Hello,

We fly freight to mountain huts and building sites, and need a folding quadcopter frame that carries 50 kg. We expect to buy 100 frames a year. We add the batteries and four motor pods. You supply the frame with its power distribution, flight controller and satellite receiver.

Opposite rotors stand 2100 mm apart. Take-off mass is 110 kg: 50 of freight, 34 of batteries and 3 for each pod, which leaves 14 kg for your frame and electrics. A rotor lifts up to 540 N and turns at 1,560 rpm or more. The pods clamp to a round 50 mm arm end, and their leads run inside the arm with a plug 18 x 34 mm.

The two packs weigh 17 kg each and measure 148 x 290 x 178 mm. They give 58.8 V and deliver 350 A together in hover, 760 A for seconds. They must change in the field without tools or loose parts. The freight hangs underneath, up to 400 mm wide and 350 mm high.

Folded, the bare frame must fit a space 1 m square and 1.1 m high, to go in a van. One person folds it without tools, and locking or releasing an arm takes no more than 40 N by hand.

It works in dry weather on grass and gravel, and must stand on a 20° slope without freight. Count a hard landing as 30 N for every kilogram aboard, perhaps with one side taking it all. Nothing may stay bent.

We can pay about €5,500 a frame. We know you as a small metalworking shop with nobody for hand lay-up, and dedicated tooling has to stay under €20,000 in all.

Regards,
Flight operations

The designer's answer:

**What the arms and legs must bear**

In hover each rotor lifts 110 × 9.81 / 4 = 270 N, so 540 N is twice that. A hard landing puts 110 × 30 = 3300 N on the ground, perhaps all on one side. Each 3 kg pod then pulls its arm down with 90 N. Thrust therefore loads an arm upward six times harder than landing loads it downward, and that decides the fold.

**Which way the arms fold**

The rotors sit 1050 mm from the centre. I put the fold pins at 498 mm, so 640 mm of arm swings.

Folding upward fails on height: the arm axis is 800 mm up, and 640 mm more passes the 1.1 m limit. The latch would also carry thrust, 540 × 0.552 / 0.071 = 4.2 kN. Folding sideways about an upright pin keeps the height, but any play in the pin shows at the rotor, multiplied by the arm's length over the pin's.

So the arms fold down, about a level pin 31 mm below the arm axis. Thrust presses the upper faces of the joint together and pulls on the pin with 298 N m / 0.056 m = 5.3 kN. The 8 mm hardened pin is in double shear, 5300 / 100 = 53 MPa. Tongues on the outer face enter grooves in the inner one and take shear and twist.

Folded, the frame is about 870 mm square, set by the lever tips, and 953 mm high.

**A latch that needs only a hand**

The latch holds the arm up against its own weight. In a hard landing arm and pod ask about 750 N of it. A screwed clamp would hold, but it needs a tool or many turns. I use a lever whose link pushes the outer half shut and passes just beyond centre.

Sixteen disc springs on the link press with 1075 N. That force acts 1.59 mm from the lever's pin, so 1075 × 1.59 / 111 = 15 N at the tip starts the lever open; with friction I estimate 24 N. The link screws into its eye and a nut locks it, which sets the springs: with the lever shut, a 0.6 mm feeler passes under the link's clip.

**Arms: tube outside, casting inside**

The outer arm is bought carbon tube, 50 × 1.2 mm, wrapped with most of its fibres lengthwise. Drawn 7075 tube of that size is cheaper, but weighs 324 g an arm against 179, and the frame can't spare those 0.6 kg over four arms. At the sleeve's mouth peak thrust gives 540 × 480 / 2192 = 118 MPa. Whether the tube bears that, and the grip of the pods' clamps, has to be tested.

The inner arm, or stub, must be wide and flat where the body grips it and round where the hinge does. Milled from solid, it would start as a 4 kg block, and a cutter could hardly reach the tapering inside. An investment casting in A356-T6 gives 2.5 mm walls, and one wax tool serves 400 stubs a year. The neck sees 540 × 645 / 4220 = 83 MPa of at least 165.

Tube and neck are bonded into the milled 7075 hinge halves with a 0.2 mm epoxy line. Two blind rivets back up each bond and leave the bore free for the leads. Those in the carbon tube are stainless, since aluminium ones corrode against carbon. The window through the hinge is 28 × 36 mm, enough for the 18 × 34 plug, and its edges are bevelled.

**Holding four arms between two plates**

Each stub root lies between two 3 mm plates, 50 mm apart, on six posts. Peak thrust gives 474 N m at the posts, or 474 / 0.053 = 8.9 kN in each plate, 1.5 kN per post. I don't leave that to screw friction: each post has a 7 mm spigot in a reamed hole at both ends. The posts also keep the screws from crushing the thin root.

The plates are laser-cut 7075, which needs no dedicated forming tool. Windows at the sides and noses take 0.1 kg out of the lower plate, where nothing stands on it. It still keeps more metal than the upper one, which carries the same 8.9 kN. Thin walls stand between them on tabs. The canopy is vacuum-formed ABS, 1.8 mm, since one raised tool suits 100 a year far better than an injection mould.

**Landing gear that springs back**

Four single feet would be lighter, but would dig into soft ground. I use two skids 810 mm apart, on four legs splayed by 20°. Two cross rails join the legs and carry both battery box and freight.

Legs, rails and skids are all 30 × 1.5 mm 7075 tube, sawn and drilled. With 3300 N on one skid, each foot takes 1650 N at 157 mm from its leg: 1650 × 157 / 912 = 284 MPa, against 480. The lower leg, taken alone, sees 1650 × 145 / 912 = 262 MPa at the rail.

Without freight the centre of mass is about (34 × 0.54 + 26 × 0.73) / 60 = 0.62 m up. The feet's middles lie 297 mm ahead and behind, so the frame tips at about 26°. Milled tees clamp the tubes and 3 mm spring pins secure them. The upper leg ends are bonded into cast sockets under the body.

**A battery box that opens at the rear**

A folded tray would need more bending and welding. I use flat laser-cut panels that lock by fingers and screw to corner blocks. The floor is 3 mm 7075, since it carries the packs; the other panels are 1.5 mm. Slots lighten them and let air through.

A divider makes two bays. The narrowest place is beside the rear blocks, where 150.7 mm is left for a 148 mm pack. The rear wall comes off by four captive thumb screws in stainless blocks, whose threads stand repeated use. The panel itself would then be a loose part, so a flat polyester cord, knotted into a loop of 300 mm, runs through two holes in it and round the lashing eye on the box's side. That lets the panel hang below the opening; before it is shut, the slack is drawn through the holes into the box. A strap with a cam buckle holds each pack, and its leads leave through notches open to the rear.

**Current, vibration and compass**

Each pack gives 175 A in hover and 380 A at peak. It plugs into a keyed 300 A socket, rated 500 A for 30 s, and feeds the power board by two 50 mm² leads; the board has a 300 A fuse for each pack. Two fused 5 V converters feed the flight controller, one from each pack.

The controller stands on a tray on four silicone balls: 0.8 N/mm under about 0.11 kg gives 14 Hz, well below the rotors' 26. How near an arm with its pod comes to 26 Hz isn't shown; its own frequency has to be worked out before release. The satellite receiver and its compass stand on two masts under the canopy ridge, about 175 mm from the motor leads. Those leads come with the pods and need slack at the hinge.

**Building and servicing it**

The posts go into the stubs wet with epoxy. Sockets, electronics and walls follow, and the upper plate closes the body before the epoxy sets, so that the reamed holes place the posts. Next come hinges, latches and tubes, held straight in a jig. The hinges' pinch screws are drawn up only after the bond has set. Landing gear, box and canopy go on last.

The canopy comes off by six screws, and openings in the upper plate reach the board and controller. Each latch is reset with the feeler. A cracked arm tube means replacing the bonded outer half too.

**Check against the brief**

- Rotor spacing 2100 mm: met.
- Pod and plug: met, 50 mm tube and a 28 × 36 mm window.
- Frame mass 14 kg: missed on my estimate. I budgeted 12.5 kg, but the pieces as drawn add up to about 13.7, even with carbon arm tubes and windows in both plates. That leaves 14 − 13.7 = 0.3 kg for the heavy leads, the power board's components and the lever catches named below. The copper of the four leads alone takes 4 × 50 × 65 × 0.0089 = 116 g, and I don't expect their lugs, the fuses, the pods' sockets and the catches to fit in the rest. All have to be weighed, and where plates and box panels can give up the excess has to be worked out.
- Peak thrust 540 N: met by calculation in stub and pin; the carbon tubes with the pods' clamps on them, the hinge halves and their bonds are to be tested, by a proof load on each arm before delivery. The webs between the plates' windows, which pass on 8.9 kN from each arm, still need their own sum.
- Freight 50 kg: in a hard landing the load at mid-span alone gives the rails (750 × 521 / 4 + 255 × 117) / 912 = 140 MPa of 480. The leg's moment comes on top: in a landing on one side, 262 MPa at that end of the rail if the rail takes all of it, fading to nothing at the other end. With the load that makes at most 81 + 203 = 284 MPa, at the nearer saddle, but the share of each part isn't known, so rails, upper legs and sockets have to be worked out together. At 110 kg take-off, moreover, whatever frame and electrics weigh beyond 14 kg comes off the freight, so this is missed until the mass comes down.
- Hard landing: to be tested. The skid keeps a margin of 1.7 on yield by calculation; a sideways scrape adds load to the legs, which belongs in the same sum.
- Folded size: met, 870 × 870 × 953 mm.
- Folding without tools: met by the levers, but a lock that no snag can open is missed until they have the second catch named below. Hand force 40 N: to be tested, with 24 N expected on opening. Closing, where the springs press with up to 1250 N, has yet to be calculated.
- Packs: met for size, for change without tools and on loose parts, since the screws stay in the hatch panel and the lanyard ties the panel to the box.
- Supply of 350 A, 760 A for seconds: met by the ratings, as each 300 A fuse holds 405 A for two minutes against 380; heating to be tested.
- Freight 400 × 350 mm: met, with 398 mm under the lowest rail fittings and 543 mm between the legs at 350 mm up.
- 20° slope: met against tipping, about 26°; whether the foam feet grip, which takes a friction of tan 20° = 0.36, is to be tested.
- Dry weather on grass and gravel: to be tested, above all the wear of the foam feet, and whether grit blown up through the lower plate's side windows reaches the power board.
- Price and tooling: not costed, so €5,500 and €20,000 both stay open until castings, carbon tubes and tools are quoted. Drawn tube, flat panels, shared castings and the formed canopy serve them; the carbon arm tubes raise the price.

Two weak spots remain. After 0.2 mm of wear the springs press with only about 745 N, less than the 750 N of a hard landing, so the joint could gape briefly; the feeler check has to be routine, at an interval that a wear test of the latch must first give. The lever has no second catch either, and a snag of some 15 to 24 N could start it open. I can't accept that for quick folding: once thrust fades, an open latch drops the arm with its rotor still turning. Each lever needs a sprung catch that a thumb frees, and freeing it has to stay within the 40 N. Where it grips the lever, how strong its spring is and how the closing lever passes it have to be worked out. The model that follows doesn't have this catch yet, and it can't be released until the catch and the further saving that the 14 kg demands are in it.

design.py (build123d, millimetres) builds the pieces and their assembly, and ends with product, the parts list, where each made piece names the folder of its shop programs. Its other words: bodies: what moves as one, the first standing still; joins: how the copies of a body hold; joints: a tree, each at 0 in the pose drawn; stops: copies that meet at the end of a range; loops: pins that close a linkage; cables: drawn only; order: each copy with the way it comes from, and how far; show: about six seconds of the product at work; carries: the load of its use; yearly: how many are made in a year; spec: the ratings, loads, sizes and flows of such a product; tools: tool points with their payload. Part 1 of 2:

FILE: design.py
"""Folding airframe of a four-rotor cargo aircraft: 50 kg of payload, 2100 mm between opposite rotors."""

import functools
import math

from build123d import *


LOW = (Align.CENTER, Align.CENTER, Align.MIN)
HIGH = (Align.CENTER, Align.CENTER, Align.MAX)
PITCH = {3: 0.5, 4: 0.7, 5: 0.8, 6.35: 25.4 / 36}
CLEAR = {3: 3.4, 4: 4.5, 5: 5.5}  # ISO 273, medium
CLAMP_PLAY, BOND_PLAY, SLIT, LEAD_IN, BLEND = 0.2, 0.4, 1.5, 0.5, 3  # drawn tube strays by 0.15, a cast neck by 0.25
PLATE_T, FLOOR_T, WALL_T, PANEL_T, TAB_PLAY = 3, 3, 2, 1.5, 0.2


def polar(radius, angle):
    return radius * math.cos(math.radians(angle)), radius * math.sin(math.radians(angle))


def quartered(*points):
    return [(sx * x, sy * y) for x, y in points for sx in ((1, -1) if x else (1,)) for sy in ((1, -1) if y else (1,))]


# Arms: u runs out along an arm and v across it.
ARM_ANGLES = (45, 135, 225, 315)
ARM_Z, FOLD_U, ROTOR_U, TIP_U = 800, 498, 1050, 1138
PAYLOAD, PACKS, PEAK_THRUST = 50, 34, 540  # kg slung from the rails; kg of batteries in the box; N at a rotor, twice the hover thrust
TAKE_OFF, POD, LANDING = 110, 3, 30  # kg in all; kg of a motor pod; N for each kg in a hard landing
TUBE_D, TUBE_WALL = 50, 1.2  # the tip takes a motor pod for 50 mm tube; peak thrust gives 118 MPa in the wrapped carbon
STUB_W, STUB_H, STUB_WALL = 80, 50, 2.5  # aged to T6, which yields at 165 MPa or more; peak thrust gives 83 in the neck
STUB_ROOT = 102  # the root lies between the plates, on two milled faces
STUB_NECK, NECK_SIDE = 405, 2  # where the stub becomes round, and the degrees to which each half of a side has shrunk
STUB_ROWS = [(255, STUB_W, 4), (280, 79, 5), (305, 74, 9), (330, 65, 15), (355, 56, 20.5), (380, 51.5, 23.5)]  # u, width, corner radius
POST_D, POST_HOLE, POST_M, POST_TAP = 9, 9.1, 5, 14  # drawn bar, bonded into the stub
SPIGOT_D, SPIGOT_H, SPIGOT_PLAY = 7, 2.7, 0.04  # both ends of a post stand in reamed holes of the plates and take 1.5 kN of shear at peak thrust
POST_V, POST_MID, POST_STEP = 28, 170, 56
POST_ROWS = (STUB_ROOT + 2 * POST_D, POST_MID, POST_MID + POST_STEP)  # two diameters of metal stand behind the first row
POSTS = [(u, s * POST_V) for u in POST_ROWS for s in (1, -1)]

# Fold hinge: x from the fold pin outward, z from the arm's axis. Peak thrust presses the upper faces together and pulls on the pin with 5.3 kN.
SLEEVE_D, FACE_X, INNER_MOUTH, INNER_SEAT, OUTER_SEAT, OUTER_MOUTH = 55, 7.5, -65, -11, 13, 72
INNER_BORE = OUTER_BORE = TUBE_D + BOND_PLAY  # neck and tube are bonded in, so that they bear all round and cannot rock in their sleeves
FOLD_Z, FOLD_RANGE = -31, 90
FOLD_PIN, FOLD_HEAD, FOLD_CLIP = 8, 10, (6, 12)  # DIN 6799: groove and outside
LUG_R, LUG_W, LUG_BACK, KNUCKLE_R, KNUCKLE_W, KNUCKLE_FOOT, KNUCKLE_PLAY = 8, 40, -17, 7.8, 22, 24, 0.2
STOP_T = 5  # the web between the lugs, at the edge on which the folded arm lands
BUSH_D, BUSH_L, BUSH_FLANGE, BUSH_WALL = 10, 9.5, 15, 1
SLOT_W = KNUCKLE_W + 2 * BUSH_WALL + KNUCKLE_PLAY
TONGUE_H, TONGUE_R, TONGUE_BLEND, TONGUE_PLAY = 3, 8, 6, 0.1
WINDOW_W, WINDOW_H, WINDOW_R, WINDOW_EDGE = 28, 36, 6.5, 1  # the sleeved motor leads and their plug, 18 x 34, pass here over bevelled edges
SILL_L, SILL_IN = 10, 2  # the bevel on the sill runs out beside the lugs
EAR_M, EAR_W, EAR_Z, EAR_R, EAR_STEPS = 4, 16, -33.5, 4.5, (5, 23)  # steps from the sleeve's mouth
RIVET_D, RIVET_HOLE, RIVET_IN = 4, 4.1, 21  # a blind rivet on each side keeps the tube and leaves its bore free
RIVET_HEAD, RIVET_BULB, RIVET_MANDREL, RIVET_SEAT = (8, 1.3), 5.8, 2.4, 0.2
SLIT_SAW, SLIT_Z, SLIT_RUN = 50, -45, 20  # the slit ends in the saw's curve
HORN_W, HORN_R, HORN_KNEE, INNER_HORN_FOOT, OUTER_HORN_FOOT, FORK_W, FORK_FLOOR = 14, 4.5, 31, -17, 38, 8.2, 33.5

# Latch: the lever turns on the inner horn; its link pushes the outer horn shut from just past centre.
# Disc springs on the link press with 1075 N, with or without thrust; the arm and its pod ask 750 in a hard landing. To pass centre they give 0.11 more, at 1250 N.
# The lever starts to open under 15 N at its tip, 24 with friction; after 0.2 of wear the springs still press with 745 N, and it takes 11 and 17.
LEVER_AT, LEVER_ARM, LEVER_DIP, TOGGLE, PAST_CENTRE = (-1, 39), 80, 3, 10, 8
LEVER_W, LEVER_PLAY, LEVER_ROOF, LEVER_BOSS, LEVER_HEEL, CHANNEL_END = 20, 0.2, 7.5, 7, 5, 87
LEVER_SIDE = [(-10, 13), (-10, 10), (-2, -2), (86, -2), (92, 3), (101, 0), (111, 4), (110, 7), (101, 3.5), (89, 9.5)]  # the tip stands 12 clear of the tube
LEVER_BLEND, FINGER_W, FINGER_X = 4.5, 14, (90, 100)
LEVER_PIN, LEVER_HEAD, LEVER_CLIP = 5, 7, (4, 9)  # DIN 6799: groove and outside
PIN_PLAY, PIN_END_PLAY, PIN_HEAD_H, PIN_TAIL, PIN_EDGE, PIN_RELIEF, CLIP_T, CLIP_SLOT = 0.03, 0.2, 1.5, 1.5, 0.3, 0.2, 0.7, 0.75
EYE_M, EYE_D, EYE_W, EYE_L, EYE_TAP, EYE_TAPER = 5, 10, 8, 19, 10, 3
EYE_PIN, EYE_BOND = 5, 0.04  # the pin is bonded, so that the fork's thin cheeks bear no hoop stress; the shut lever covers both its ends and keeps it in
HEEL_LIFT = 0.4  # degrees by which the lever is held off its stop while its barrel slides onto the link
# The link slides in the barrel. It is screwed out of its eye until, with the lever shut, a feeler of STACK_SET passes under its clip
BARREL_D, BARREL_AF, BARREL_FLAT, GUIDE_D, GUIDE_BORE = 10, 6.5, 11, 5, 5.1
DISC_D, DISC_BORE, STACK_SETS, STACK_NEST, DISC_T, DISC_CONE = 10, 5.2, 4, 4, 0.5, 0.25  # DIN 2093 A 10: four opposed sets of four
STACK_FREE, STACK_SET = STACK_SETS * (STACK_NEST * DISC_T + DISC_CONE), 0.6
STACK_L = STACK_FREE - STACK_SET
ROD_D, ROD_SHOULDER, ROD_THREAD, ROD_RELIEF, TOMMY_D, TOMMY_X = 6, 47, 14, (3.8, 1.5), 2, 30
ROD_GROOVE = ROD_SHOULDER + STACK_FREE + BARREL_AF
ROD_L = ROD_GROOVE + CLIP_SLOT + PIN_TAIL
BARREL_AT = Vector(LEVER_AT) + Vector(polar(LEVER_ARM, -LEVER_DIP))
EYE_AT = Vector(LEVER_AT) + Vector(polar(TOGGLE, PAST_CENTRE - LEVER_DIP))
LINK_L = (BARREL_AT - EYE_AT).length
ROD_X = LINK_L - BARREL_AF / 2 - STACK_L - ROD_SHOULDER
LEVER_RANGE, LINK_RANGE, FOLD_SPRING = [-4, 55.5], 91.55, 0.1
LINK_DIP = math.degrees(math.asin((EYE_AT - BARREL_AT).Y / LINK_L))

# Centre body
DECK_Z = ARM_Z - STUB_H / 2
PLATE_NOSE, PLATE_CORNER, PLATE_SIDE, PLATE_WAIST, PLATE_R = 255, 240, 200, 178, 8
UPPER_INSET, UPPER_NOSE = 4, 238
SIDE_WALL_X, END_WALL_Y, WALL_GAP, WALL_TAB, WALL_TABS, WALL_WINDOW = 160, 190, 1.5, 30, (-70, 70), (44, 28)
SPACER_D, SPACER_M, SPACER_TAP, PILLAR_EDGE = 7, 4, 10, 0.3
SPACERS = quartered((45, 230), (148, 40))
ACCESS, ACCESS_CUT, ACCESS_R = 150, 32, 40
BAY_WINDOW, BAY_Y, NOSE_WINDOW, NOSE_Y, SIDE_WINDOW, SIDE_X = (84, 60, 20), 143, (150, 22, PLATE_R), 211, (44, 76, 20), 118
ROOT_WINDOW = (112, 34, 12)  # between the rows of posts, where the stub closes it
GROMMET_HOLE, GROMMET_BORE, GROMMET_D, GROMMET_LIP, GROMMET_BARB = 20, 15, 25, 2, 0.8
GROMMETS = [(x, 172) for x in (-16, 16)]  # for the payload's leads
TRAY, TRAY_Y, DAMPER_PITCH = (90, 70), -143, (72, 52)
# The tray floats at 14 Hz and sinks 1.4. The rotors turn at 26 Hz empty and 35 laden, so 40 and 20 % of their shake reach it.
DAMPER_D, DAMPER_H, DAMPER_NECK, DAMPER_COLLAR, DAMPER_BORE, DAMPER_WALL = 15, 15, 8, 12, 5, 1
DAMPERS = [(x, TRAY_Y + y) for x, y in quartered((DAMPER_PITCH[0] / 2, DAMPER_PITCH[1] / 2))]
BLOCK_M, BLOCK_W, BLOCK_H, BLOCK_BACK, BLOCK_REACH, BLOCK_TAP = 3, 10, 10, 4, 12, 7
BLOCK_V = (56, -56, 71, -71)  # beside each arm; rear and front differ, so the canopy screws on one way only

# Power board, battery sockets and flight controller
BOARD, BOARD_CUT, BOARD_T, BOARD_M, BOARD_HOLE, STANDOFF_H, STANDOFF_AF = 140, 26, 3.2, 3, 3.2, 12, 5.5
BOARD_SCREWS = quartered((46, 46))
BOARD_TOP = DECK_Z + STANDOFF_H + BOARD_T
POD_SOCKET, POLE_PITCH, TERMINAL_Y, TERMINAL_H, CONTROL_PADS = (58, 23), 20, 59, 10, [(-12, -63), (16, -63)]
PALM_W, PALM_GAP = 21, 3  # the packs' leads end in M8 tube lugs for 50 mm2, whose bare palms lie side by side
TERMINAL_PITCH = PALM_W + PALM_GAP
TERMINALS = [(s * TERMINAL_PITCH, TERMINAL_Y) for s in (-1, 1)]
INLETS, INLET_M, INLET_EAR, INLET_FLANGE, INLET_BODY, INLET_KEY = [(x, 134) for x in (-22, 22)], 3, 16.5, (42, 41, 5), (40, 22), 5
INLET_H, INLET_NOSE, INLET_CUP, INLET_CUP_Z, INLET_PLAY, INLET_PIN, LEAD_D = 30, 4, 10, 20, 0.3, 10, 13
CONTROLLER, CONTROLLER_PORT, PORT_PITCH = (60, 44, 17), (12, 5, 4), 28  # two ports to the rear for the board; two to the front for compass and aerial

# Satellite receiver with compass, high under the canopy's ridge and 170 from the motor leads; the radio's aerial hangs under the lower plate
MAST_Y, MAST_H, MAST_X, RECEIVER, RECEIVER_R = -182, 85, 21, (56, 36, 12), 10
MASTS = [(s * MAST_X, MAST_Y) for s in (1, -1)]
AERIAL_AT, AERIAL_D, AERIAL_L, JACK_D, JACK_HOLE, JACK_AF, JACK_NUT, JACK_H = (0, -92), 10, 30, 6.35, 6.5, 8, 2, 8  # SMA bulkhead

# Canopy. A facet is (x, y, z, heading, rise): a point on it, and the way that it faces in plan and above level.
CANOPY_Z, CANOPY_WALL, CANOPY_DRAFT, CANOPY_EDGE, CANOPY_RIM, CANOPY_TRIM = 770, 1.8, 3, 7, 5, 4
CANOPY_NOSE, CANOPY_SIDE, CANOPY_CORNER, WAIST_X, WAIST_Y = 261, 208, 245, 183, 85
ROOF_R, ROOF_Y, ROOF_TOP, CANOPY_HOLE = 400, 5, 159, 4
COLLAR_U, COLLAR_W, COLLAR_H = 253, 93, 60
RELIEF_U, RELIEF_W, RELIEF_H, RELIEF_CUTTER = 261, 86, 55.6, 80  # a slot cutter opens the collars, 0.6 clear of the stubs
FLANK = (102, 0, 156, 0, 48)
WAIST = [(WAIST_X, 0, 0, 0, CANOPY_DRAFT), (WAIST_X, WAIST_Y, 0, -55, CANOPY_DRAFT), (WAIST_X, -WAIST_Y, 0, 38, CANOPY_DRAFT)]
POCKET = [(136, 0, 111, 0, 55), (136, 0, 111, 0, 27), (138, -55, 109, 32, 45), (136, 61, 112, -28, 42)]
CHANNEL = [(0, -258, 58, -90, 66), (48, -258, 58, 199, 49)]
SCOOP = [(0, 100, 143, 90, 71), (0, 73, 153, 90, 58), (30, 88, 147, 145, 52)]
RIDGE = [(0, -236, 78, -90, 15), (0, -213, 164, -90, 49), (0, -132, 183, -90, 81), (0, -132, 183, 90, 75),
         (33, -203, 160, -21, 11), (16, -205, 171, -30, 51), (43, -132, 183, -3, 56), (14, -213, 164, -59, 18),
         (0, -12, 0, 90, 0), (0, 0, 30, 0, -90)]
COLLAR = [(COLLAR_U, 0, 0, 0, CANOPY_DRAFT), (0, COLLAR_W / 2, 0, 90, CANOPY_DRAFT), (0, -COLLAR_W / 2, 0, -90, CANOPY_DRAFT),
          (0, 0, COLLAR_H, 0, 90), (220, 0, 0, 180, 0)]

# Landing gear
# A hard landing on one skid gives 284 MPa in the tubes, which yield at 480: they spring back from a level touchdown at 1.5 m/s.
TRACK, LEG_Y, SPLAY, GEAR_D, GEAR_WALL, GEAR_PIN, GEAR_PIN_L = 810, 140, 20, 30, 1.5, 3, 35
GEAR_BORE = GEAR_D + CLAMP_PLAY
LEG_L, SKID_L, RAIL_L, RAIL_Z = 765, 682, 476, 424.5
FOOT_D, FOOT_L, FOOT_EDGE, FOOT_GROOVE, FOOT_GRIP = 54, 88, 5, 1.5, 2
TEE_D, BRANCH_D, TEE_BLEND, TEE_PIN_X = 35, 34, 2.5, 40
RIB_T, RIB_W, RIB_M, RIB_Y, RIB_BOSS, RIB_CLEAR = 12, 41, 3, 22, 4.5, 24
RAIL_TEE, SKID_TEE = (90 - SPLAY, 62), (90, 58)  # the branch's angle and length
SOCKET_D, SOCKET_L, SOCKET_SEAT, SOCKET_PIN, SOCKET_BLEND = 36, 66, 12, 48, 4
FLANGE_T, FLANGE_EDGE, FLANGE_CORE = 7, 7, 24
SKID_Z = FOOT_D / 2
LEG_TOP = (DECK_Z - PLATE_T - SKID_Z) / polar(1, SPLAY)[0]  # along the leg, from the skid's axis to the lower plate
LEG_RAIL = (RAIL_Z - SKID_Z) / polar(1, SPLAY)[0]
RAIL_X = TRACK / 2 - polar(LEG_RAIL, SPLAY)[1]
FLANGE_REACH = POST_V * math.sqrt(2)  # the flange shares the stub's four outer posts
FLANGE_X = polar(POST_MID + POST_STEP / 2, ARM_ANGLES[0])[0] - TRACK / 2 + polar(LEG_TOP, SPLAY)[1]
FLANGE_PLANE = Plane(Rot(0, SPLAY, 0) * Pos(FLANGE_X, 0, 0))

# Battery box: two bays, each for a 17 kg pack of up to 148 x 290 x 178. The freight is slung or clamped under it, on the two 30 mm rails.
BOX_W, BOX_L, BOX_H, BOX_Z = 334, 330, 190, 443
FINGER, FINGERS_LONG, FINGERS_FRONT, FINGERS_HIGH, FINGER_PROUD = 38, (-125, -45, 45, 125), (-91, 0, 91), (-42, 42), 3
DIVIDER_TAB, TIE_Y, LID_TIE_X, SIDE_TIE_Z = 12, 76, 153, 77  # the small holes take cable ties
STRAP_W, STRAP_T, STRAP_X, STRAP_Y, STRAP_SLOT, BUCKLE = 25, 1.2, 75, 147, (30, 3), (32, 30, 8)  # a strap runs fore and aft over each pack
NOTCH, NOTCH_X, NOTCH_R, TRIM_T, TRIM_LIP = (34, 19), 45, 6, 1, 3  # the packs' leads lie in the lid's rear edge
CUBE, CUBE_M, CUBE_NEAR, CUBE_FAR, CUBE_TAP, CUBE_SCREW = 14, 3, 4, 10, 5.5, 6
THUMB_D, THUMB_H, THUMB_SHANK = 11, 8, 5.5  # captive in the hatch
VENT_W, VENT_FROM, VENT_TO, VENT_SHORT, VENT_PITCH, VENT_WEDGE = 15, (20.5, 22), (47.5, 66), (29, 36), 42.5, (15, 45, 71)
SIDE_FIELD, SIDE_BANDS = (11, 9, 149, 67), [(15, 31), (45, 65), (91, 111), (137, 157), (186, 220)]
LID_FIELD, LID_BAND, LID_PITCH, LID_FIRST, LID_CORNER, LID_CROSS = (16, -143, 136, 136), 22, 53, -152, -188, (-58, -5, 48)
FLOOR_FIELD = (16, -110, 136, 110)  # wider rims than the lid's carry the packs to the saddles
VENT_R, PLUG_HOLES, EYE_LUG = 1.5, [(x, z) for x in (-37.5, 37.5) for z in (50, 79)], (9, 24, 5)  # eye lug: reach, half foot, hole
SADDLE_X, SADDLE_W, SADDLE_M, SADDLE_Y, SADDLE_END, SADDLE_RING, SADDLE_EAR, SADDLE_GAP = 143, 8, 3, 19, 3.5, 3, 13.5, 0.8
LANYARD, LANYARD_PITCH = (3, 1), 12  # a flat cord through two holes keeps the opened hatch on the box


# ---- Features that several pieces share ----

def tapped(size, depth):
    """A blind thread from z = 0 down, with the tap drill's run-on."""
    with BuildPart() as hole:
        Cylinder(size / 2, depth, align=HIGH)
        Cylinder((size - PITCH[size]) / 2, depth + 3 * PITCH[size], align=HIGH)
    return hole.part


def tube_seat(diameter, depth):
    """The bore for a tube, from z = 0 down, with its lead-in."""
    with BuildPart() as bore:
        Cylinder(diameter / 2, depth, align=HIGH)
        Cone(diameter / 2, diameter / 2 + LEAD_IN, LEAD_IN, align=HIGH)
    return bore.part


def pinch_hole(size, width):
    """Along z: clear above the slit, tapped below it."""
    with BuildPart() as hole:
        Cylinder(size / 2, width)
        Cylinder(CLEAR[size] / 2, width / 2, align=LOW)
    return hole.part


def tube(diameter, wall, length, pin, holes):
    """Along x from 0; holes are (x, turn from level)."""
    with BuildPart() as part:
        with BuildSketch(Plane.YZ):
            Circle(diameter / 2)
            Circle(diameter / 2 - wall, mode=Mode.SUBTRACT)
        extrude(amount=length)
        for x, turn in holes:
            with Locations((x, 0, 0)):
                Cylinder(pin / 2, 2 * diameter, rotation=(90 + turn, 0, 0), mode=Mode.SUBTRACT)
    return part.part


def corners(sketch, *points):
    return [sketch.vertices().sort_by_distance((*point, 0))[0] for point in points]


def roots(part):
    """The inside corners of a solid."""
    return [edge for edge in creases(part) if edge.is_interior]


def facet(x, y, z, heading, rise):
    a, b = math.radians(heading), math.radians(rise)
    return Plane((x, y, z), z_dir=(math.cos(a) * math.cos(b), math.sin(a) * math.cos(b), math.sin(b)))


def both_sides(facets):
    return facets + [(-x, y, z, 180 - heading, rise) for x, y, z, heading, rise in facets if x]


def creases(part, keep=lambda point: True):
    """The edges of a solid at which its faces meet at an angle."""
    faces = {}
    for face in part.faces():
        for edge in face.edges():
            faces.setdefault(edge, []).append(face)
    return [edge for edge in part.edges() if len(faces[edge]) == 2 and keep(edge @ 0.5)
            and faces[edge][0].normal_at(edge @ 0.5).get_angle(faces[edge][1].normal_at(edge @ 0.5)) > 3]


def faceted(facets, inset, radius, recess=False, reach=700):
    """A boss under these facets, or a recess over them, with rounded creases; inset moves it to the inside of the wall."""
    planes = [facet(*f).offset(-inset) for f in facets]
    with BuildPart() as body:
        Box(reach, reach, reach)
        for plane in planes:
            split(bisect_by=plane, keep=Keep.TOP if recess else Keep.BOTTOM)
        if radius:
            fillet(creases(body.part, lambda p: max(map(abs, p)) < reach / 2 - 0.01), radius + (inset if recess else -inset))
    return body.part


@functools.cache
def canopy_form(inset, below=0):
    """The canopy as a solid: its outside, or with inset its inside, which is the forming tool's face."""
    walls = [(0, CANOPY_NOSE, 0, 90, CANOPY_DRAFT), (0, -CANOPY_NOSE, 0, -90, CANOPY_DRAFT), *both_sides([(CANOPY_SIDE, 0, 0, 0, CANOPY_DRAFT), FLANK]),
             *[(*polar(CANOPY_CORNER, a), 0, a, CANOPY_DRAFT) for a in ARM_ANGLES]]
    waist, pocket = faceted(WAIST, inset, 0, recess=True), faceted(POCKET, inset, 3, recess=True)
    channel, scoop = faceted(both_sides(CHANNEL), inset, 8, recess=True), faceted(both_sides(SCOOP), inset, 3, recess=True)
    ridge, collar = faceted(both_sides(RIDGE), inset, CANOPY_TRIM), faceted(COLLAR, inset, CANOPY_TRIM)
    with BuildPart() as form:
        with Locations((0, ROOF_Y, ROOF_TOP - ROOF_R)):
            Cylinder(ROOF_R - inset, 3 * CANOPY_SIDE, rotation=(0, 90, 0))
        split(bisect_by=Plane.XY.offset(-below - 1))
        for wall in walls:
            split(bisect_by=facet(*wall).offset(-inset), keep=Keep.BOTTOM)
        add([waist, waist.mirror(Plane.YZ)], mode=Mode.SUBTRACT)
        fillet(form.edges().filter_by(lambda e: e.center().Z > 0 and e.is_interior), CANOPY_EDGE + inset)
        fillet(creases(form.part, lambda p: p.Z > 0), CANOPY_EDGE - inset)
        for recess in (channel, scoop, [pocket, pocket.mirror(Plane.YZ)]):
            add(recess, mode=Mode.SUBTRACT)
            fillet(creases(form.part, lambda p: p.Z > 0), CANOPY_RIM - inset)
        add(ridge)
        fillet(creases(form.part, lambda p: p.Z > 0), BLEND + inset)
        with PolarLocations(0, 4, ARM_ANGLES[0]):
            add(collar)
        if not inset:  # the sheet bridges the collars' roots
            fillet(creases(form.part, lambda p: p.Z > 0), BLEND / 2)
        split(bisect_by=Plane.XY.offset(-below))
    return form.part


# ---- Centre body ----

def on_arms(points):
    return [tuple(Vector(point).rotate(Axis.Z, a))[:2] for a in ARM_ANGLES for point in points]


def canopy_blocks():
    """Where the six blocks stand on the lower plate, x toward the skirt."""
    inside = (DECK_Z + BLOCK_H / 2 - CANOPY_Z) * math.tan(math.radians(CANOPY_DRAFT)) + CANOPY_WALL / polar(1, CANOPY_DRAFT)[0] + BLOCK_REACH
    return [*[Rot(0, 0, a) * Pos(WAIST_X - inside, 0, DECK_Z) for a in (0, 180)],
            *[Rot(0, 0, a) * Pos(CANOPY_CORNER - inside, v, DECK_Z) for a, v in zip(ARM_ANGLES, BLOCK_V)]]


BLOCK_FACE = Location(facet(BLOCK_REACH, 0, BLOCK_H / 2, 0, CANOPY_DRAFT))


def make_canopy():
    with BuildPart() as canopy:
        add(canopy_form(0))
        add(canopy_form(CANOPY_WALL, 1), mode=Mode.SUBTRACT)
        with BuildSketch():
            with PolarLocations(RELIEF_U, 4, ARM_ANGLES[0]):
                SlotOverall(RELIEF_W, RELIEF_CUTTER, rotation=90)
        extrude(amount=RELIEF_H, both=True, mode=Mode.SUBTRACT)
        with Locations([Pos(0, 0, -CANOPY_Z) * block * BLOCK_FACE for block in canopy_blocks()]):
            Cylinder(CANOPY_HOLE / 2, 4 * CANOPY_WALL, mode=Mode.SUBTRACT)
    return canopy.part


def plate_outline(inset, nose):
    """What the two centre plates share: their outline, the seats of the posts, the windows between them and the slots for the walls."""
    diagonal, side, waist = (PLATE_CORNER - inset) * math.sqrt(2), PLATE_SIDE - inset, PLATE_WAIST - inset
    quarter = [(waist, WAIST_Y + 3), (side, WAIST_Y + 36), (side, diagonal - side), (diagonal - nose, nose)]
    half = [(x, -y) for x, y in quarter[::-1]] + quarter
    with BuildSketch() as plate:
        Polygon(*half, *[(-x, -y) for x, y in half], align=None)
        fillet(plate.vertices(), PLATE_R)
        with Locations(on_arms(POSTS)):
            Circle(SPIGOT_D / 2, mode=Mode.SUBTRACT)
        with PolarLocations(POST_MID, 4, ARM_ANGLES[0]):
            RectangleRounded(*ROOT_WINDOW, mode=Mode.SUBTRACT)
        with Locations(SPACERS):
            Circle(CLEAR[SPACER_M] / 2, mode=Mode.SUBTRACT)
        with Locations([place * Pos(x, 0) for place in side_walls() + end_walls() for x in WALL_TABS]):
            Rectangle(WALL_TAB + TAB_PLAY, WALL_T + TAB_PLAY, mode=Mode.SUBTRACT)
    return plate.sketch


def side_walls():
    return [Rot(0, 0, a) * Pos(0, SIDE_WALL_X) for a in (90, 270)]


def end_walls():
    return [Rot(0, 0, a) * Pos(0, END_WALL_Y) for a in (0, 180)]


INLET_SCREWS = [(x, y + s * INLET_EAR) for x, y in INLETS for s in (1, -1)]


def inlet_section(play=0):
    """Two cut corners key the plug."""
    with BuildSketch() as section:
        Rectangle(INLET_BODY[0] + play, INLET_BODY[1] + play)
        chamfer(section.vertices().group_by(Axis.X)[-1], INLET_KEY)
    return section.sketch


def make_lower_plate():
    outline, opening = plate_outline(0, PLATE_NOSE), inlet_section(INLET_PLAY)
    with BuildPart() as plate:
        with BuildSketch():
            add(outline)
            for size, centre in ((NOSE_WINDOW, (0, NOSE_Y)), (SIDE_WINDOW, (SIDE_X, 0))):
                with Locations(quartered(centre)):
                    RectangleRounded(*size, mode=Mode.SUBTRACT)
            with Locations(GROMMETS):
                Circle(GROMMET_HOLE / 2, mode=Mode.SUBTRACT)
            with Locations(DAMPERS):
                Circle(DAMPER_NECK / 2, mode=Mode.SUBTRACT)
            with Locations([tuple(block.position)[:2] for block in canopy_blocks()]):
                Circle(CLEAR[BLOCK_M] / 2, mode=Mode.SUBTRACT)
            with Locations(BOARD_SCREWS + INLET_SCREWS):
                Circle(CLEAR[BOARD_M] / 2, mode=Mode.SUBTRACT)
            with Locations(INLETS):
                add(opening, mode=Mode.SUBTRACT)
            with Locations(AERIAL_AT):
                Circle(JACK_HOLE / 2, mode=Mode.SUBTRACT)
        extrude(amount=PLATE_T)
    return plate.part


def make_upper_plate():
    outline = plate_outline(UPPER_INSET, UPPER_NOSE)
    with BuildSketch() as access:
        Rectangle(ACCESS, ACCESS)
        chamfer(access.vertices(), ACCESS_CUT)
        fillet(access.vertices(), ACCESS_R)
    with BuildPart() as plate:
        with BuildSketch():
            add(outline)
            add(access.sketch, mode=Mode.SUBTRACT)
            for size, centre in ((BAY_WINDOW, (0, BAY_Y)), (NOSE_WINDOW, (0, NOSE_Y)), (SIDE_WINDOW, (SIDE_X, 0))):
                with Locations(quartered(centre)):
                    RectangleRounded(*size, mode=Mode.SUBTRACT)
            with Locations(MASTS):
                Circle(CLEAR[SPACER_M] / 2, mode=Mode.SUBTRACT)
        extrude(amount=PLATE_T)
    return plate.part


def body_wall(distance):
    """Stands between two stubs, its tabs trapped in both plates."""
    length = 2 * round(distance - STUB_W / math.sqrt(2) - WALL_GAP)
    with BuildPart() as wall:
        with BuildSketch():
            Rectangle(length, STUB_H - TAB_PLAY)
            with Locations([(x, 0) for x in WALL_TABS]):
                Rectangle(WALL_TAB, STUB_H + 2 * PLATE_T)
            count = length // (WALL_WINDOW[0] + 6)
            with GridLocations((length - 6) / count, 0, count, 1):
                RectangleRounded(*WALL_WINDOW, PLATE_R, mode=Mode.SUBTRACT)
        extrude(amount=WALL_T)
    return wall.part


def make_side_wall():
    return body_wall(SIDE_WALL_X)


def make_end_wall():
    return body_wall(END_WALL_Y)


def pillar(diameter, length, size, depth):
    hole = tapped(size, depth)
    with BuildPart() as part:
        Cylinder(diameter / 2, length)
        chamfer(part.edges().filter_by(GeomType.CIRCLE), PILLAR_EDGE)
        with Locations(Pos(0, 0, length / 2), Pos(0, 0, -length / 2) * Rot(180, 0, 0)):
            add(hole, mode=Mode.SUBTRACT)
    return part.part


POST_CORE = (SPIGOT_D - SPIGOT_PLAY, STUB_H + 2 * SPIGOT_H, POST_M, POST_TAP)


def make_post():
    """Its shoulders lie flush with the stub's faces and keep the screws from crushing them."""
    core = pillar(*POST_CORE)
    with BuildPart() as post:
        Cylinder(POST_D / 2, STUB_H)
        Hole(POST_CORE[0] / 2)
        add(core)
    return post.part


def make_spacer():
    return pillar(SPACER_D, STUB_H, SPACER_M, SPACER_TAP)


def make_mast():
    return pillar(SPACER_D, MAST_H, SPACER_M, SPACER_TAP)


def make_canopy_block():
    hole = tapped(BLOCK_M, BLOCK_TAP)
    with BuildPart() as block:
        with Locations((-BLOCK_BACK, 0, 0)):
            Box(2 * BLOCK_REACH, BLOCK_W, BLOCK_H, align=(Align.MIN, Align.CENTER, Align.MIN))
        split(bisect_by=Plane(BLOCK_FACE), keep=Keep.BOTTOM)
        Hole(BLOCK_M / 2)
        with Locations(BLOCK_FACE):
            add(hole, mode=Mode.SUBTRACT)
    return block.part


def make_tray():
    with BuildPart() as tray:
        with BuildSketch():
            RectangleRounded(*TRAY, PLATE_R)
            with GridLocations(*DAMPER_PITCH, 2, 2):
                Circle(DAMPER_NECK / 2, mode=Mode.SUBTRACT)
        extrude(amount=PLATE_T)
    return tray.part


def make_power_board():
    with BuildPart() as board:
        with BuildSketch() as outline:
            Rectangle(BOARD, BOARD)
            chamfer(outline.vertices(), BOARD_CUT)
            with Locations(BOARD_SCREWS):
                Circle(BOARD_HOLE / 2, mode=Mode.SUBTRACT)
        extrude(amount=BOARD_T)
    return board.part


# ---- Arms ----

def stub_section(u, width, height, radius):
    """Four corners and four sides; in the round neck the sides are short arcs."""
    y, z, edges = width / 2 - radius, height / 2 - radius, []
    centres, spare = [(y, z), (-y, z), (-y, -z), (y, -z), (y, z)], 0 if z else NECK_SIDE

    def at(corner, angle):
        return Vector(u - STUB_ROOT, *centres[corner]) + Vector(0, *polar(radius, 90 * corner + angle))

    for k in range(4):
        edges.append(Edge.make_three_point_arc(at(k, spare), at(k, 45), at(k, 90 - spare)))
        edges.append(Edge.make_three_point_arc(at(k, 90 - spare), at(k, 90), at(k + 1, spare)) if spare else Edge.make_line(at(k, 90), at(k + 1, 0)))
    return Face(Wire(edges))


@functools.cache
def stub_form(wall=0, past=0):
    """The stub as a solid: its outside, or with a wall the room in it."""
    sections = [stub_section(u, width - 2 * wall, STUB_H - 2 * wall, radius - wall) for u, width, radius in STUB_ROWS]
    neck = stub_section(STUB_NECK, TUBE_D - 2 * wall, TUBE_D - 2 * wall, TUBE_D / 2 - wall)
    with BuildPart() as form:
        loft([*sections, neck])
        extrude(sections[0], STUB_ROWS[0][0] - STUB_ROOT + past, dir=(-1, 0, 0))
        with BuildSketch(Plane.YZ.offset(STUB_NECK - STUB_ROOT)):
            with Locations(Rot(0, 0, 90 - NECK_SIDE)):
                Circle(TUBE_D / 2 - wall)
        extrude(amount=FOLD_U + INNER_SEAT - STUB_NECK + past)
    return form.part


STUB_RIVET_X = FOLD_U + INNER_MOUTH + RIVET_IN - STUB_ROOT


def make_stub():
    outside, room = stub_form(), stub_form(STUB_WALL, 1)
    with BuildPart() as stub:
        add(outside)
        add(room, mode=Mode.SUBTRACT)
        with Locations([(u - STUB_ROOT, v, 0) for u, v in POSTS]):
            Cylinder(POST_HOLE / 2, 2 * STUB_H, mode=Mode.SUBTRACT)
        with Locations((STUB_RIVET_X, 0, 0)):
            Cylinder(RIVET_HOLE / 2, 2 * TUBE_D, rotation=(90, 0, 0), mode=Mode.SUBTRACT)
    return stub.part


ARM_TUBE = (TUBE_D, TUBE_WALL, TIP_U - FOLD_U - OUTER_SEAT, RIVET_HOLE, [(OUTER_MOUTH - RIVET_IN - OUTER_SEAT, 0)])


def make_arm_tube():
    return tube(*ARM_TUBE)


def across(x, z):
    """On a hinge's middle plane, z across the arm."""
    return Pos(x, 0, z) * Rot(90, 0, 0)


def ear_places(mouth):
    return [across(mouth - math.copysign(step, mouth), EAR_Z) for step in EAR_STEPS]


def tongue_side(play):
    """The tongue on the outer face, seen from the side; it takes shear and twist off the pin."""
    with BuildSketch() as side:
        with Locations((FACE_X, 0)):
            Rectangle(2 * TONGUE_R, SLEEVE_D / 2, align=(Align.MIN, Align.CENTER))
        with Locations((FACE_X - TONGUE_H + TONGUE_R, 0)):
            Circle(TONGUE_R - play)
        fillet(corners(side, (FACE_X, TONGUE_R - 2), (FACE_X, 2 - TONGUE_R)), TONGUE_BLEND)
    return side.sketch


def hinge_body(mouth, horn, lug, lug_width):
    """A sleeve from its mouth to the face, with the latch horn on top, the pinch ears and the fold lug beneath."""
    ear_end = mouth - math.copysign(EAR_STEPS[1] + EAR_R, mouth)
    with BuildSketch() as ear:
        with Locations(((mouth + ear_end) / 2, 0)):
            Rectangle(abs(mouth - ear_end), EAR_R - EAR_Z, align=(Align.CENTER, Align.MAX))
        fillet(ear.vertices().group_by(Axis.Y)[0], BLEND)
    with BuildPart() as body:
        with BuildSketch(Plane.YZ.offset(mouth)):
            Circle(SLEEVE_D / 2)
        extrude(amount=FACE_X - mouth)
        for side, width in ((horn, HORN_W), (ear.sketch, EAR_W), (lug, lug_width)):
            extrude(Plane.XZ * side, width / 2, both=True)
        fillet(roots(body.part), BLEND)
    return body.part


def sleeve_cuts(mouth, seat, diameter):
    """The tube's bore, the cable window, the pinch slit with its screw holes, and the rivets' holes."""
    way = -math.copysign(1, mouth)
    bore, pinch = tube_seat(diameter, abs(mouth - seat)), pinch_hole(EAR_M, EAR_W)
    with BuildPart() as cuts:
        with Locations(Pos(mouth, 0, 0) * Rot(0, -90 * way, 0)):
            add(bore)
        with BuildSketch(Plane.YZ.offset(seat)):
            RectangleRounded(WINDOW_W, WINDOW_H, WINDOW_R)
        extrude(amount=way * SLEEVE_D / 2)
        for depth, by in ((0, WINDOW_EDGE), (WINDOW_EDGE, 0)):
            with BuildSketch(Plane.YZ.offset(seat + way * depth)):
                RectangleRounded(WINDOW_W + 2 * by, WINDOW_H + 2 * by, WINDOW_R + by)
        loft(ruled=True)
        with BuildSketch(Plane.XZ):
            SlotCenterPoint((mouth, SLIT_Z), (mouth + way * SLIT_RUN, SLIT_Z), SLIT_SAW)
        extrude(amount=SLIT / 2, both=True)
        with Locations(ear_places(mouth)):
            add(pinch)
        with Locations(across(mouth + way * RIVET_IN, 0)):
            Cylinder(RIVET_HOLE / 2, 2 * SLEEVE_D)
    return cuts.part


def make_inner_hinge():
    x, z = LEVER_AT
    with BuildSketch() as horn:
        top = [(x + HORN_R, z - 3), (x + HORN_R, z + HORN_R), (x - HORN_R + 1.5, z + HORN_R)]
        Polygon((INNER_HORN_FOOT, TUBE_D / 2.5), (FACE_X, TUBE_D / 2.5), (FACE_X, HORN_KNEE - 0.5), *top, align=None)
        fillet(corners(horn, *top), HORN_R - 0.5)
    with BuildSketch() as lug:
        Polygon((LUG_BACK, -TUBE_D / 4), (LUG_BACK, FOLD_Z - LUG_R / 2), (-LUG_R - STOP_T, FOLD_Z - LUG_R), (FACE_X, FOLD_Z - LUG_R), (FACE_X, -TUBE_D / 4), align=None)
        fillet(corners(lug, (FACE_X, FOLD_Z - LUG_R)), LUG_R)
    body, cuts, groove = hinge_body(INNER_MOUTH, horn.sketch, lug.sketch, LUG_W), sleeve_cuts(INNER_MOUTH, INNER_SEAT, INNER_BORE), tongue_side(0)
    with BuildPart() as hinge:
        add(body)
        add(cuts, mode=Mode.SUBTRACT)
        extrude(Plane.XZ * groove, SLEEVE_D, both=True, mode=Mode.SUBTRACT)
        with Locations((-LUG_R, 0, 0)):  # the knuckle's slot; its floor stops the folded arm
            Box(3 * LUG_R, SLOT_W, SLEEVE_D, align=(Align.MIN, Align.CENTER, Align.MAX), mode=Mode.SUBTRACT)
        for depth, radius in ((0, SILL_IN + WINDOW_EDGE), (2 * WINDOW_EDGE, SILL_IN - WINDOW_EDGE)):  # the leads bend over the sill as the arm folds
            with BuildSketch(Plane.YZ.offset(-LUG_R - depth)):
                with Locations((0, SILL_IN - WINDOW_H / 2)):
                    SlotCenterToCenter(SILL_L, 2 * radius)
        loft(ruled=True, mode=Mode.SUBTRACT)
        for place, diameter in ((across(0, FOLD_Z), FOLD_PIN), (across(*LEVER_AT), LEVER_PIN)):
            with Locations(place):
                Cylinder(diameter / 2, SLEEVE_D, mode=Mode.SUBTRACT)
    return hinge.part


def under_lever(x):
    """A point on the roof of the shut lever's channel, x along the lever."""
    return tuple(Vector(LEVER_AT) + Vector(x, LEVER_ROOF).rotate(Axis.Z, -LEVER_DIP))[:2]


BUSH_SEATS = [across(0, FOLD_Z) * Rot(turn, 0, 0) * Pos(0, 0, KNUCKLE_W / 2) for turn in (0, 180)]


def make_outer_hinge():
    front, back = under_lever(TOGGLE - EYE_D / 2), under_lever(TOGGLE + EYE_D / 2 + 1)
    with BuildSketch() as horn:  # its top stops the lever
        Polygon((FACE_X, TUBE_D / 2.5), (OUTER_HORN_FOOT, TUBE_D / 2.5), back, front, (front[0], EYE_AT.Y - 2), (FACE_X, HORN_KNEE), align=None)
        fillet(corners(horn, front, back), HORN_R)
    with BuildSketch() as lug:
        Polygon((FACE_X, -TUBE_D / 2.5), (FACE_X, FOLD_Z - LUG_R), (LUG_R + 2, FOLD_Z - LUG_R), (KNUCKLE_FOOT, -TUBE_D / 2.5), align=None)
    with BuildSketch() as knuckle:
        with Locations((0, FOLD_Z)):
            Circle(KNUCKLE_R)
        Polygon((0, FOLD_Z - KNUCKLE_R), (2, FOLD_Z - LUG_R), (FACE_X, FOLD_Z - LUG_R), (FACE_X, -WINDOW_H / 2), (FACE_X - 1, -WINDOW_H / 2),
                polar(KNUCKLE_R, 122) + Vector(0, FOLD_Z), align=None)
    body, cuts, tongue = hinge_body(OUTER_MOUTH, horn.sketch, lug.sketch, KNUCKLE_W), sleeve_cuts(OUTER_MOUTH, OUTER_SEAT, OUTER_BORE), tongue_side(TONGUE_PLAY)
    with BuildPart() as hinge:
        extrude(Plane.XZ * tongue, SLEEVE_D, both=True)
        Cylinder(SLEEVE_D / 2, 2 * FACE_X, rotation=(0, 90, 0), mode=Mode.INTERSECT)
        add(body)
        add(cuts, mode=Mode.SUBTRACT)
        extrude(Plane.XZ * knuckle.sketch, KNUCKLE_W / 2, both=True)
        with Locations((0, 0, FORK_FLOOR)):
            Box(OUTER_MOUTH, FORK_W, SLEEVE_D, align=LOW, mode=Mode.SUBTRACT)
        for place, diameter in ((across(0, FOLD_Z), BUSH_D), (across(EYE_AT.X, EYE_AT.Y), EYE_PIN + EYE_BOND)):
            with Locations(place):
                Cylinder(diameter / 2, SLEEVE_D, mode=Mode.SUBTRACT)
        with Locations(BUSH_SEATS):  # leads the bush in and clears the bend of its flange
            Cone(BUSH_D / 2, BUSH_D / 2 + BUSH_WALL, BUSH_WALL, align=HIGH, mode=Mode.SUBTRACT)
    return hinge.part


LEVER_HOLES = [((0, 0), LEVER_PIN), ((LEVER_ARM, 0), BARREL_D)]


def lever_side():
    """x from the lever's pin toward the finger tip."""
    with BuildSketch() as side:
        Polygon(*LEVER_SIDE, align=None)
        SlotCenterPoint((TOGGLE / 2, 0), (TOGGLE, 0), 2 * LEVER_HEEL)
        with Locations((LEVER_ARM, 0)):
            Circle(LEVER_BOSS)
        fillet(corners(side, (-LEVER_HEEL, 2), (TOGGLE + LEVER_HEEL, -2), (LEVER_ARM - LEVER_BOSS, -2), *LEVER_SIDE[3:5], LEVER_SIDE[8]), LEVER_BLEND)
        fillet(corners(side, LEVER_SIDE[5], LEVER_SIDE[9]), 2 * BLEND)
        fillet(corners(side, *LEVER_SIDE[:2], *LEVER_SIDE[6:8]), 1.2)
    return side.sketch


def make_lever():
    side = Plane.XZ * lever_side()
    start, end = LEVER_SIDE[0][0] - 5, LEVER_SIDE[6][0] + 5
    plan = [(start, LEVER_W / 2), (FINGER_X[0], LEVER_W / 2), (FINGER_X[1], FINGER_W / 2), (end, FINGER_W / 2)]
    with BuildPart() as lever:
        extrude(side, LEVER_W / 2, both=True)
        with BuildSketch():
            Polygon(*[(x, -y) for x, y in plan], *plan[::-1], align=None)
        extrude(amount=LEVER_W, both=True, mode=Mode.INTERSECT)
        with BuildSketch(Plane.XY.offset(LEVER_ROOF)):
            RectangleRounded(2 * CHANNEL_END, HORN_W + LEVER_PLAY, LEVER_BLEND)
        extrude(amount=-LEVER_W, mode=Mode.SUBTRACT)
        for centre, diameter in LEVER_HOLES:
            with Locations(across(*centre)):
                Cylinder(diameter / 2, 2 * LEVER_W, mode=Mode.SUBTRACT)
    return lever.part


FOLD_PIN_SIZES, LEVER_PIN_SIZES = (FOLD_PIN, FOLD_HEAD, LUG_W + PIN_END_PLAY, FOLD_CLIP[0]), (LEVER_PIN, LEVER_HEAD, LEVER_W + PIN_END_PLAY, LEVER_CLIP[0])


def headed_pin(diameter, head, grip, groove):
    """Its head lies on z = 0, with a relief under it for the grinding wheel; a clip keeps the other end."""
    with BuildPart() as pin:
        Cylinder(head / 2, PIN_HEAD_H, align=LOW)
        Cylinder((diameter - PIN_PLAY) / 2, grip + CLIP_SLOT + PIN_TAIL, align=HIGH)
        chamfer(pin.edges().group_by(Axis.Z)[0], PIN_EDGE)
        for depth, root in ((0, diameter - 2 * PIN_RELIEF), (grip, groove)):
            with BuildSketch(Plane.XY.offset(-depth)):
                Circle(diameter)
                Circle(root / 2, mode=Mode.SUBTRACT)
            extrude(amount=-CLIP_SLOT, mode=Mode.SUBTRACT)
    return pin.part


def make_fold_pin():
    return headed_pin(*FOLD_PIN_SIZES)


def make_lever_pin():
    return headed_pin(*LEVER_PIN_SIZES)


def make_barrel():
    with BuildPart() as barrel:
        Cylinder((BARREL_D - 2 * PIN_PLAY) / 2, LEVER_W)
        chamfer(barrel.edges().filter_by(GeomType.CIRCLE), LEAD_IN)
        with GridLocations(BARREL_AF + BARREL_D, 0, 2, 1):  # seats for the springs and the clip
            Box(BARREL_D, BARREL_D, BARREL_FLAT, mode=Mode.SUBTRACT)
        Cylinder(GUIDE_BORE / 2, 2 * BARREL_D, rotation=(0, 90, 0), mode=Mode.SUBTRACT)
    return barrel.part


def make_link():
    """From the end that screws into the eye; a tommy bar turns it. Its other end guides the springs and slides in the barrel."""
    neck, relief = ROD_RELIEF
    with BuildPart() as link:
        Cylinder(EYE_M / 2, ROD_THREAD - relief, align=LOW)
        Cylinder(neck / 2, ROD_THREAD, align=LOW)
        with Locations((0, 0, ROD_THREAD)):
            Cylinder(ROD_D / 2, ROD_SHOULDER - ROD_THREAD, align=LOW)
            Cylinder(GUIDE_D / 2, ROD_L - ROD_THREAD, align=LOW)
        chamfer([link.edges().sort_by(Axis.Z)[k] for k in (0, -1)], LEAD_IN)
        with BuildSketch(Plane.XY.offset(ROD_GROOVE)):
            Circle(GUIDE_D)
            Circle(LEVER_CLIP[0] / 2, mode=Mode.SUBTRACT)
        extrude(amount=CLIP_SLOT, mode=Mode.SUBTRACT)
        with Locations((0, 0, TOMMY_X)):
            Cylinder(TOMMY_D / 2, 2 * ROD_D, rotation=(90, 0, 0), mode=Mode.SUBTRACT)
    return link.part


def make_link_eye():
    hole, (x, y) = tapped(EYE_M, EYE_TAP), polar(EYE_D / 2, 90 - EYE_TAPER)
    end = y - (EYE_L - x) * math.tan(math.radians(EYE_TAPER))
    with BuildPart() as eye:
        with BuildSketch():
            with BuildLine():
                Polyline((x, -y), (EYE_L, -end), (EYE_L, end), (x, y))
                ThreePointArc((x, y), (-EYE_D / 2, 0), (x, -y))
            make_face()
        extrude(amount=EYE_W / 2, both=True)
        Hole((EYE_PIN + PIN_PLAY) / 2)
        with Locations(Plane.YZ.offset(EYE_L)):
            add(hole, mode=Mode.SUBTRACT)
    return eye.part


# ---- Landing gear ----

LEG_FOOT = LEG_TOP - SOCKET_SEAT - LEG_L  # how far the leg ends short of the skid's axis
LEG_TUBE = (GEAR_D, GEAR_WALL, LEG_L, GEAR_PIN, [(TEE_PIN_X - LEG_FOOT, 90), (LEG_RAIL - LEG_FOOT, 0), (LEG_TOP - SOCKET_PIN - LEG_FOOT, 0)])
RAIL_TUBE = (GEAR_D, GEAR_WALL, RAIL_L, GEAR_PIN, [(RAIL_L / 2 + s * (RAIL_X - TEE_PIN_X), 0) for s in (-1, 1)])
SKID_TUBE = (GEAR_D, GEAR_WALL, SKID_L, GEAR_PIN, [(SKID_L / 2 + s * LEG_Y, 90) for s in (-1, 1)])


def make_leg():
    return tube(*LEG_TUBE)


def make_rail():
    return tube(*RAIL_TUBE)


def make_skid():
    return tube(*SKID_TUBE)


def tee_screws(angle, branch):
    """Two beside the run, then two at the branch's mouth."""
    cos, sin = polar(1, angle)
    return [((RIB_CLEAR + s * RIB_Y * cos) / sin, s * RIB_Y) for s in (1, -1)] + [(branch - RIB_BOSS, s * RIB_Y) for s in (1, -1)]


def tee_ends(angle, branch):
    """Where the run ends, along its axis."""
    return [Vector(screw).dot(Vector(polar(1, angle))) + s * RIB_BOSS for screw, s in zip(tee_screws(angle, branch), (1, -1))]


def tee_body(angle, branch):
    screws, (top, bottom), run = tee_screws(angle, branch), tee_ends(angle, branch), Vector(polar(1, angle))
    out, sides = run.rotate(Axis.Z, -90), []
    for s, end, (near, _), (far, _) in zip((1, -1), (top, bottom), screws[:2], screws[2:]):
        web, boss = s * RIB_W / 2, s * (RIB_Y + RIB_BOSS)
        sides.append([run * end, run * end + out * (RIB_CLEAR + BLEND), (near + 2 * RIB_BOSS, web), (far - 2 * RIB_BOSS, web), (far - BLEND, boss), (branch, boss)])
    with BuildSketch() as rib:
        Polygon(*sides[1], *sides[0][::-1], align=None)
        fillet(rib.vertices().filter_by(lambda v: Vector(v).dot(out) > 1), RIB_BOSS - 0.5)
    with BuildPart() as body:
        with BuildSketch(Plane(run * bottom, x_dir=run.cross(Vector(0, 0, -1)), z_dir=run)):
            Circle(TEE_D / 2)
        extrude(amount=top - bottom)
        with BuildSketch(Plane.YZ):
            Circle(BRANCH_D / 2)
        extrude(amount=branch)
        extrude(rib.sketch, RIB_T / 2, both=True)
        fillet(roots(body.part), TEE_BLEND)
    return body.part


def tee(angle, branch):
    """The branch lies along x and is slit, with the run's near wall, so that four screws squeeze both tubes."""
    body, (top, bottom), run = tee_body(angle, branch), tee_ends(angle, branch), Vector(polar(1, angle))
    run_bore, branch_bore, pinch = tube_seat(GEAR_BORE, top - bottom), tube_seat(GEAR_BORE, branch), pinch_hole(RIB_M, RIB_T)
    with BuildPart() as part:
        add(body)
        with Locations(Rot(0, 0, angle)):
            Box(4 * branch, 2 * branch, SLIT, align=(Align.CENTER, Align.MAX, Align.CENTER), mode=Mode.SUBTRACT)
        with Locations(Location(Plane(run * top, x_dir=run.cross(Vector(0, 0, 1)), z_dir=run))):
            add(run_bore, mode=Mode.SUBTRACT)
        with Locations(Location(Plane.YZ.offset(branch))):
            add(branch_bore, mode=Mode.SUBTRACT)
        with Locations(tee_screws(angle, branch)):
            add(pinch, mode=Mode.SUBTRACT)
        with Locations((0, 0), (TEE_PIN_X, 0)):
            Cylinder(GEAR_PIN / 2, 2 * TEE_D, mode=Mode.SUBTRACT)
    return part.part


def make_rail_tee():
    return tee(*RAIL_TEE)


def make_skid_tee():
    return tee(*SKID_TEE)


FLANGE_SCREWS = [FLANGE_PLANE.location * Pos(*polar(FLANGE_REACH, a), 0) for a in (0, 90, 180, 270)]


def socket_body(stock=0):
    """z runs up the leg, from where its axis meets the lower plate; stock is left on the flange's face."""
    with BuildPart() as body:
        with Locations((0, 0, -SOCKET_L)):
            Cylinder(SOCKET_D / 2, 2 * SOCKET_L, align=LOW)
        split(bisect_by=FLANGE_PLANE, keep=Keep.BOTTOM)
        with BuildSketch(FLANGE_PLANE.offset(stock)):
            RectangleRounded(2 * (POST_V + FLANGE_EDGE), 2 * (POST_V + FLANGE_EDGE), FLANGE_EDGE, rotation=45)
        extrude(amount=-FLANGE_T - stock)
        fillet(roots(body.part), SOCKET_BLEND)
    return body.part


def make_leg_socket():
    body, bore = socket_body(), tube_seat(GEAR_BORE, SOCKET_L - SOCKET_SEAT)
    with BuildPart() as socket:
        add(body)
        with Locations(Pos(0, 0, -SOCKET_L) * Rot(180, 0, 0)):
            add(bore, mode=Mode.SUBTRACT)
        Cylinder(FLANGE_CORE / 2, SOCKET_L, mode=Mode.SUBTRACT)
        with Locations(across(0, -SOCKET_PIN)):
            Cylinder(GEAR_PIN / 2, 2 * SOCKET_D, mode=Mode.SUBTRACT)
        with Locations(FLANGE_SCREWS):
            Cylinder(CLEAR[POST_M] / 2, 2 * FLANGE_T + 1, mode=Mode.SUBTRACT)
    return socket.part

def make_foot():
    with BuildPart() as foot:
        with BuildSketch(Plane.XZ) as section:
            with Locations(((GEAR_D - FOOT_GRIP) / 2, 0)):
                Rectangle((FOOT_D - GEAR_D + FOOT_GRIP) / 2, FOOT_L, align=(Align.MIN, Align.MIN))
            fillet(section.vertices().group_by(Axis.X)[-1], FOOT_EDGE)
            with Locations([(FOOT_D / 2, FOOT_L * k / 3) for k in (1, 2)]):
                Circle(FOOT_GROOVE, mode=Mode.SUBTRACT)
        revolve(axis=Axis.Z)
    return foot.part


# ---- Battery box ----

def vents(field, bands, rising):
    """Slots at 45 degrees in a field (x0, y0, x1, y1); a band is the span of y - x, or of y + x, that a slot takes."""
    x0, y0, x1, y1 = field
    with BuildSketch() as slots:
        for low, high in bands:
            Polygon((x0, low + rising * x0), (x1, low + rising * x1), (x1, high + rising * x1), (x0, high + rising * x0), align=None)
        with Locations((x0, y0)):
            Rectangle(x1 - x0, y1 - y0, align=(Align.MIN, Align.MIN), mode=Mode.INTERSECT)
    return slots.sketch


BOX_IN = (BOX_W / 2 - PANEL_T, BOX_L / 2 - PANEL_T)  # half the room inside
BOX_ROOM = (FLOOR_T - BOX_H / 2, BOX_H / 2 - PANEL_T)  # floor and lid, from the box's middle
CUBE_Z = (BOX_ROOM[0] + CUBE / 2, BOX_ROOM[1] - CUBE / 2)
DECK_SCREWS = quartered((BOX_IN[0] - CUBE_NEAR, BOX_IN[1] - CUBE_NEAR))


def box_deck(thickness, turn, field, proud=0):
    """Floor or lid: chevron slots, fingers into the front and both sides, and slots for the divider's tabs."""
    chevrons = vents(field, [(LID_FIRST + k * LID_PITCH - LID_BAND / 2, LID_FIRST + k * LID_PITCH + LID_BAND / 2) for k in range(6)], 1)
    across_corner = vents(field, [(k - LID_BAND / 2, k + LID_BAND / 2) for k in LID_CROSS], -1) & vents(field, [(2 * LID_CORNER, LID_CORNER)], 1)
    with BuildSketch() as slots:
        add([chevrons, across_corner])
        fillet(slots.vertices(), VENT_R)
        mirror(about=Plane.YZ)
    with BuildSketch() as deck:
        with Locations((0, PANEL_T / 2)):
            Rectangle(2 * BOX_IN[0], BOX_L - PANEL_T)
        with Locations([(x, -BOX_IN[1]) for x in FINGERS_FRONT]):
            Rectangle(FINGER, 2 * (PANEL_T + proud))
        with Locations([(s * BOX_IN[0], y) for y in FINGERS_LONG for s in (1, -1)]):
            Rectangle(2 * PANEL_T, FINGER)
        add(slots.sketch, rotation=turn, mode=Mode.SUBTRACT)
        with Locations(DECK_SCREWS):
            Circle(CLEAR[CUBE_M] / 2, mode=Mode.SUBTRACT)
        with Locations([(0, y) for y in FINGERS_LONG]):
            Rectangle(max(PANEL_T + TAB_PLAY, 0.75 * thickness), DIVIDER_TAB + TAB_PLAY, mode=Mode.SUBTRACT)
    return extrude(deck.sketch, thickness)


SADDLE_SCREWS = quartered(*[(SADDLE_X, LEG_Y + s * SADDLE_Y) for s in (1, -1)])


def make_box_floor():
    deck = box_deck(FLOOR_T, 180, FLOOR_FIELD, FINGER_PROUD)
    with BuildPart() as floor:
        add(deck)
        with Locations(SADDLE_SCREWS):
            Hole(SADDLE_M / 2)
        with BuildSketch():
            with Locations(quartered((STRAP_X, STRAP_Y))):
                SlotOverall(*STRAP_SLOT)
        extrude(amount=FLOOR_T, mode=Mode.SUBTRACT)
    return floor.part


NOTCHES = [(s * NOTCH_X, BOX_L / 2) for s in (1, -1)]


def lead_notch(by=0):
    """About a point on the lid's rear edge, grown by so much."""
    return RectangleRounded(NOTCH[0] + 2 * by, 2 * (NOTCH[1] + by), NOTCH_R + by)


def make_box_lid():
    deck, notch = box_deck(PANEL_T, 0, LID_FIELD), lead_notch()
    with BuildPart() as lid:
        add(deck)
        with Locations(quartered((LID_TIE_X, TIE_Y))):
            Hole(CLEAR[CUBE_M] / 2)
        with BuildSketch():
            with Locations(NOTCHES):
                add(notch)
        extrude(amount=PANEL_T, mode=Mode.SUBTRACT)
    return lid.part


def deck_notches(fingers):
    with BuildSketch() as notches:
        for z, depth in ((-BOX_H / 2, FLOOR_T), (BOX_H / 2, PANEL_T)):
            with Locations([(x, z) for x in fingers]):
                Rectangle(FINGER + TAB_PLAY, 2 * depth)
    return notches.sketch


def side_vents():
    quarter = vents(SIDE_FIELD, SIDE_BANDS, -1)
    with BuildSketch() as slots:
        add(quarter)
        fillet(slots.vertices(), VENT_R)
        mirror(about=Plane.YZ)
        mirror(about=Plane.XZ)
    return slots.sketch


def make_box_divider():
    """Stands between the two packs, its tabs trapped in floor and lid."""
    slots = side_vents()
    with BuildPart() as divider:
        with BuildSketch() as outline:
            with Locations((0, sum(BOX_ROOM) / 2)):
                Rectangle(2 * (BOX_IN[1] - TAB_PLAY), BOX_ROOM[1] - BOX_ROOM[0])
            with Locations([(x, FINGER_PROUD / 2) for x in FINGERS_LONG]):  # it sinks with the laden floor, so its tabs reach through the lid
                Rectangle(DIVIDER_TAB, BOX_H + FINGER_PROUD)
            fillet(outline.vertices().group_by(Axis.Y)[-1], VENT_R)
            add(slots, mode=Mode.SUBTRACT)
        extrude(amount=PANEL_T)
    return divider.part


def make_box_side():
    """x runs to the rear."""
    notches, slots, (reach, foot, eye) = deck_notches(FINGERS_LONG), side_vents(), EYE_LUG
    with BuildPart() as side:
        with BuildSketch() as outline:
            with Locations((PANEL_T / 2, 0)):
                Rectangle(BOX_L - PANEL_T, BOX_H)
            with Locations([(-BOX_IN[1], z) for z in FINGERS_HIGH]):
                Rectangle(2 * (PANEL_T + FINGER_PROUD), FINGER)
            Polygon((BOX_L / 2, -foot), (BOX_L / 2 + 2 * reach, 0), (BOX_L / 2, foot), align=None)  # lashing eye
            fillet(outline.vertices().sort_by(Axis.X)[-1], 2 * eye)
            with Locations((BOX_L / 2 + reach - eye / 2, 0)):
                Circle(eye / 2, mode=Mode.SUBTRACT)
            add([notches, slots], mode=Mode.SUBTRACT)
            with Locations([(s * (BOX_IN[1] - CUBE_FAR), z) for z in CUBE_Z for s in (1, -1)] + [(k * TIE_Y, SIDE_TIE_Z) for k in (-1, 0, 1)]):
                Circle(CLEAR[CUBE_M] / 2, mode=Mode.SUBTRACT)
        extrude(amount=PANEL_T)
    return side.part


END_SCREWS = [(s * (BOX_IN[0] - CUBE_FAR), z) for z in CUBE_Z for s in (1, -1)]
LANYARD_AT = (BOX_IN[0] - CUBE_FAR, BOX_L / 2 + EYE_LUG[0] - EYE_LUG[2] / 2)  # x of the hatch's outer hole for the cord, y of the lashing eye
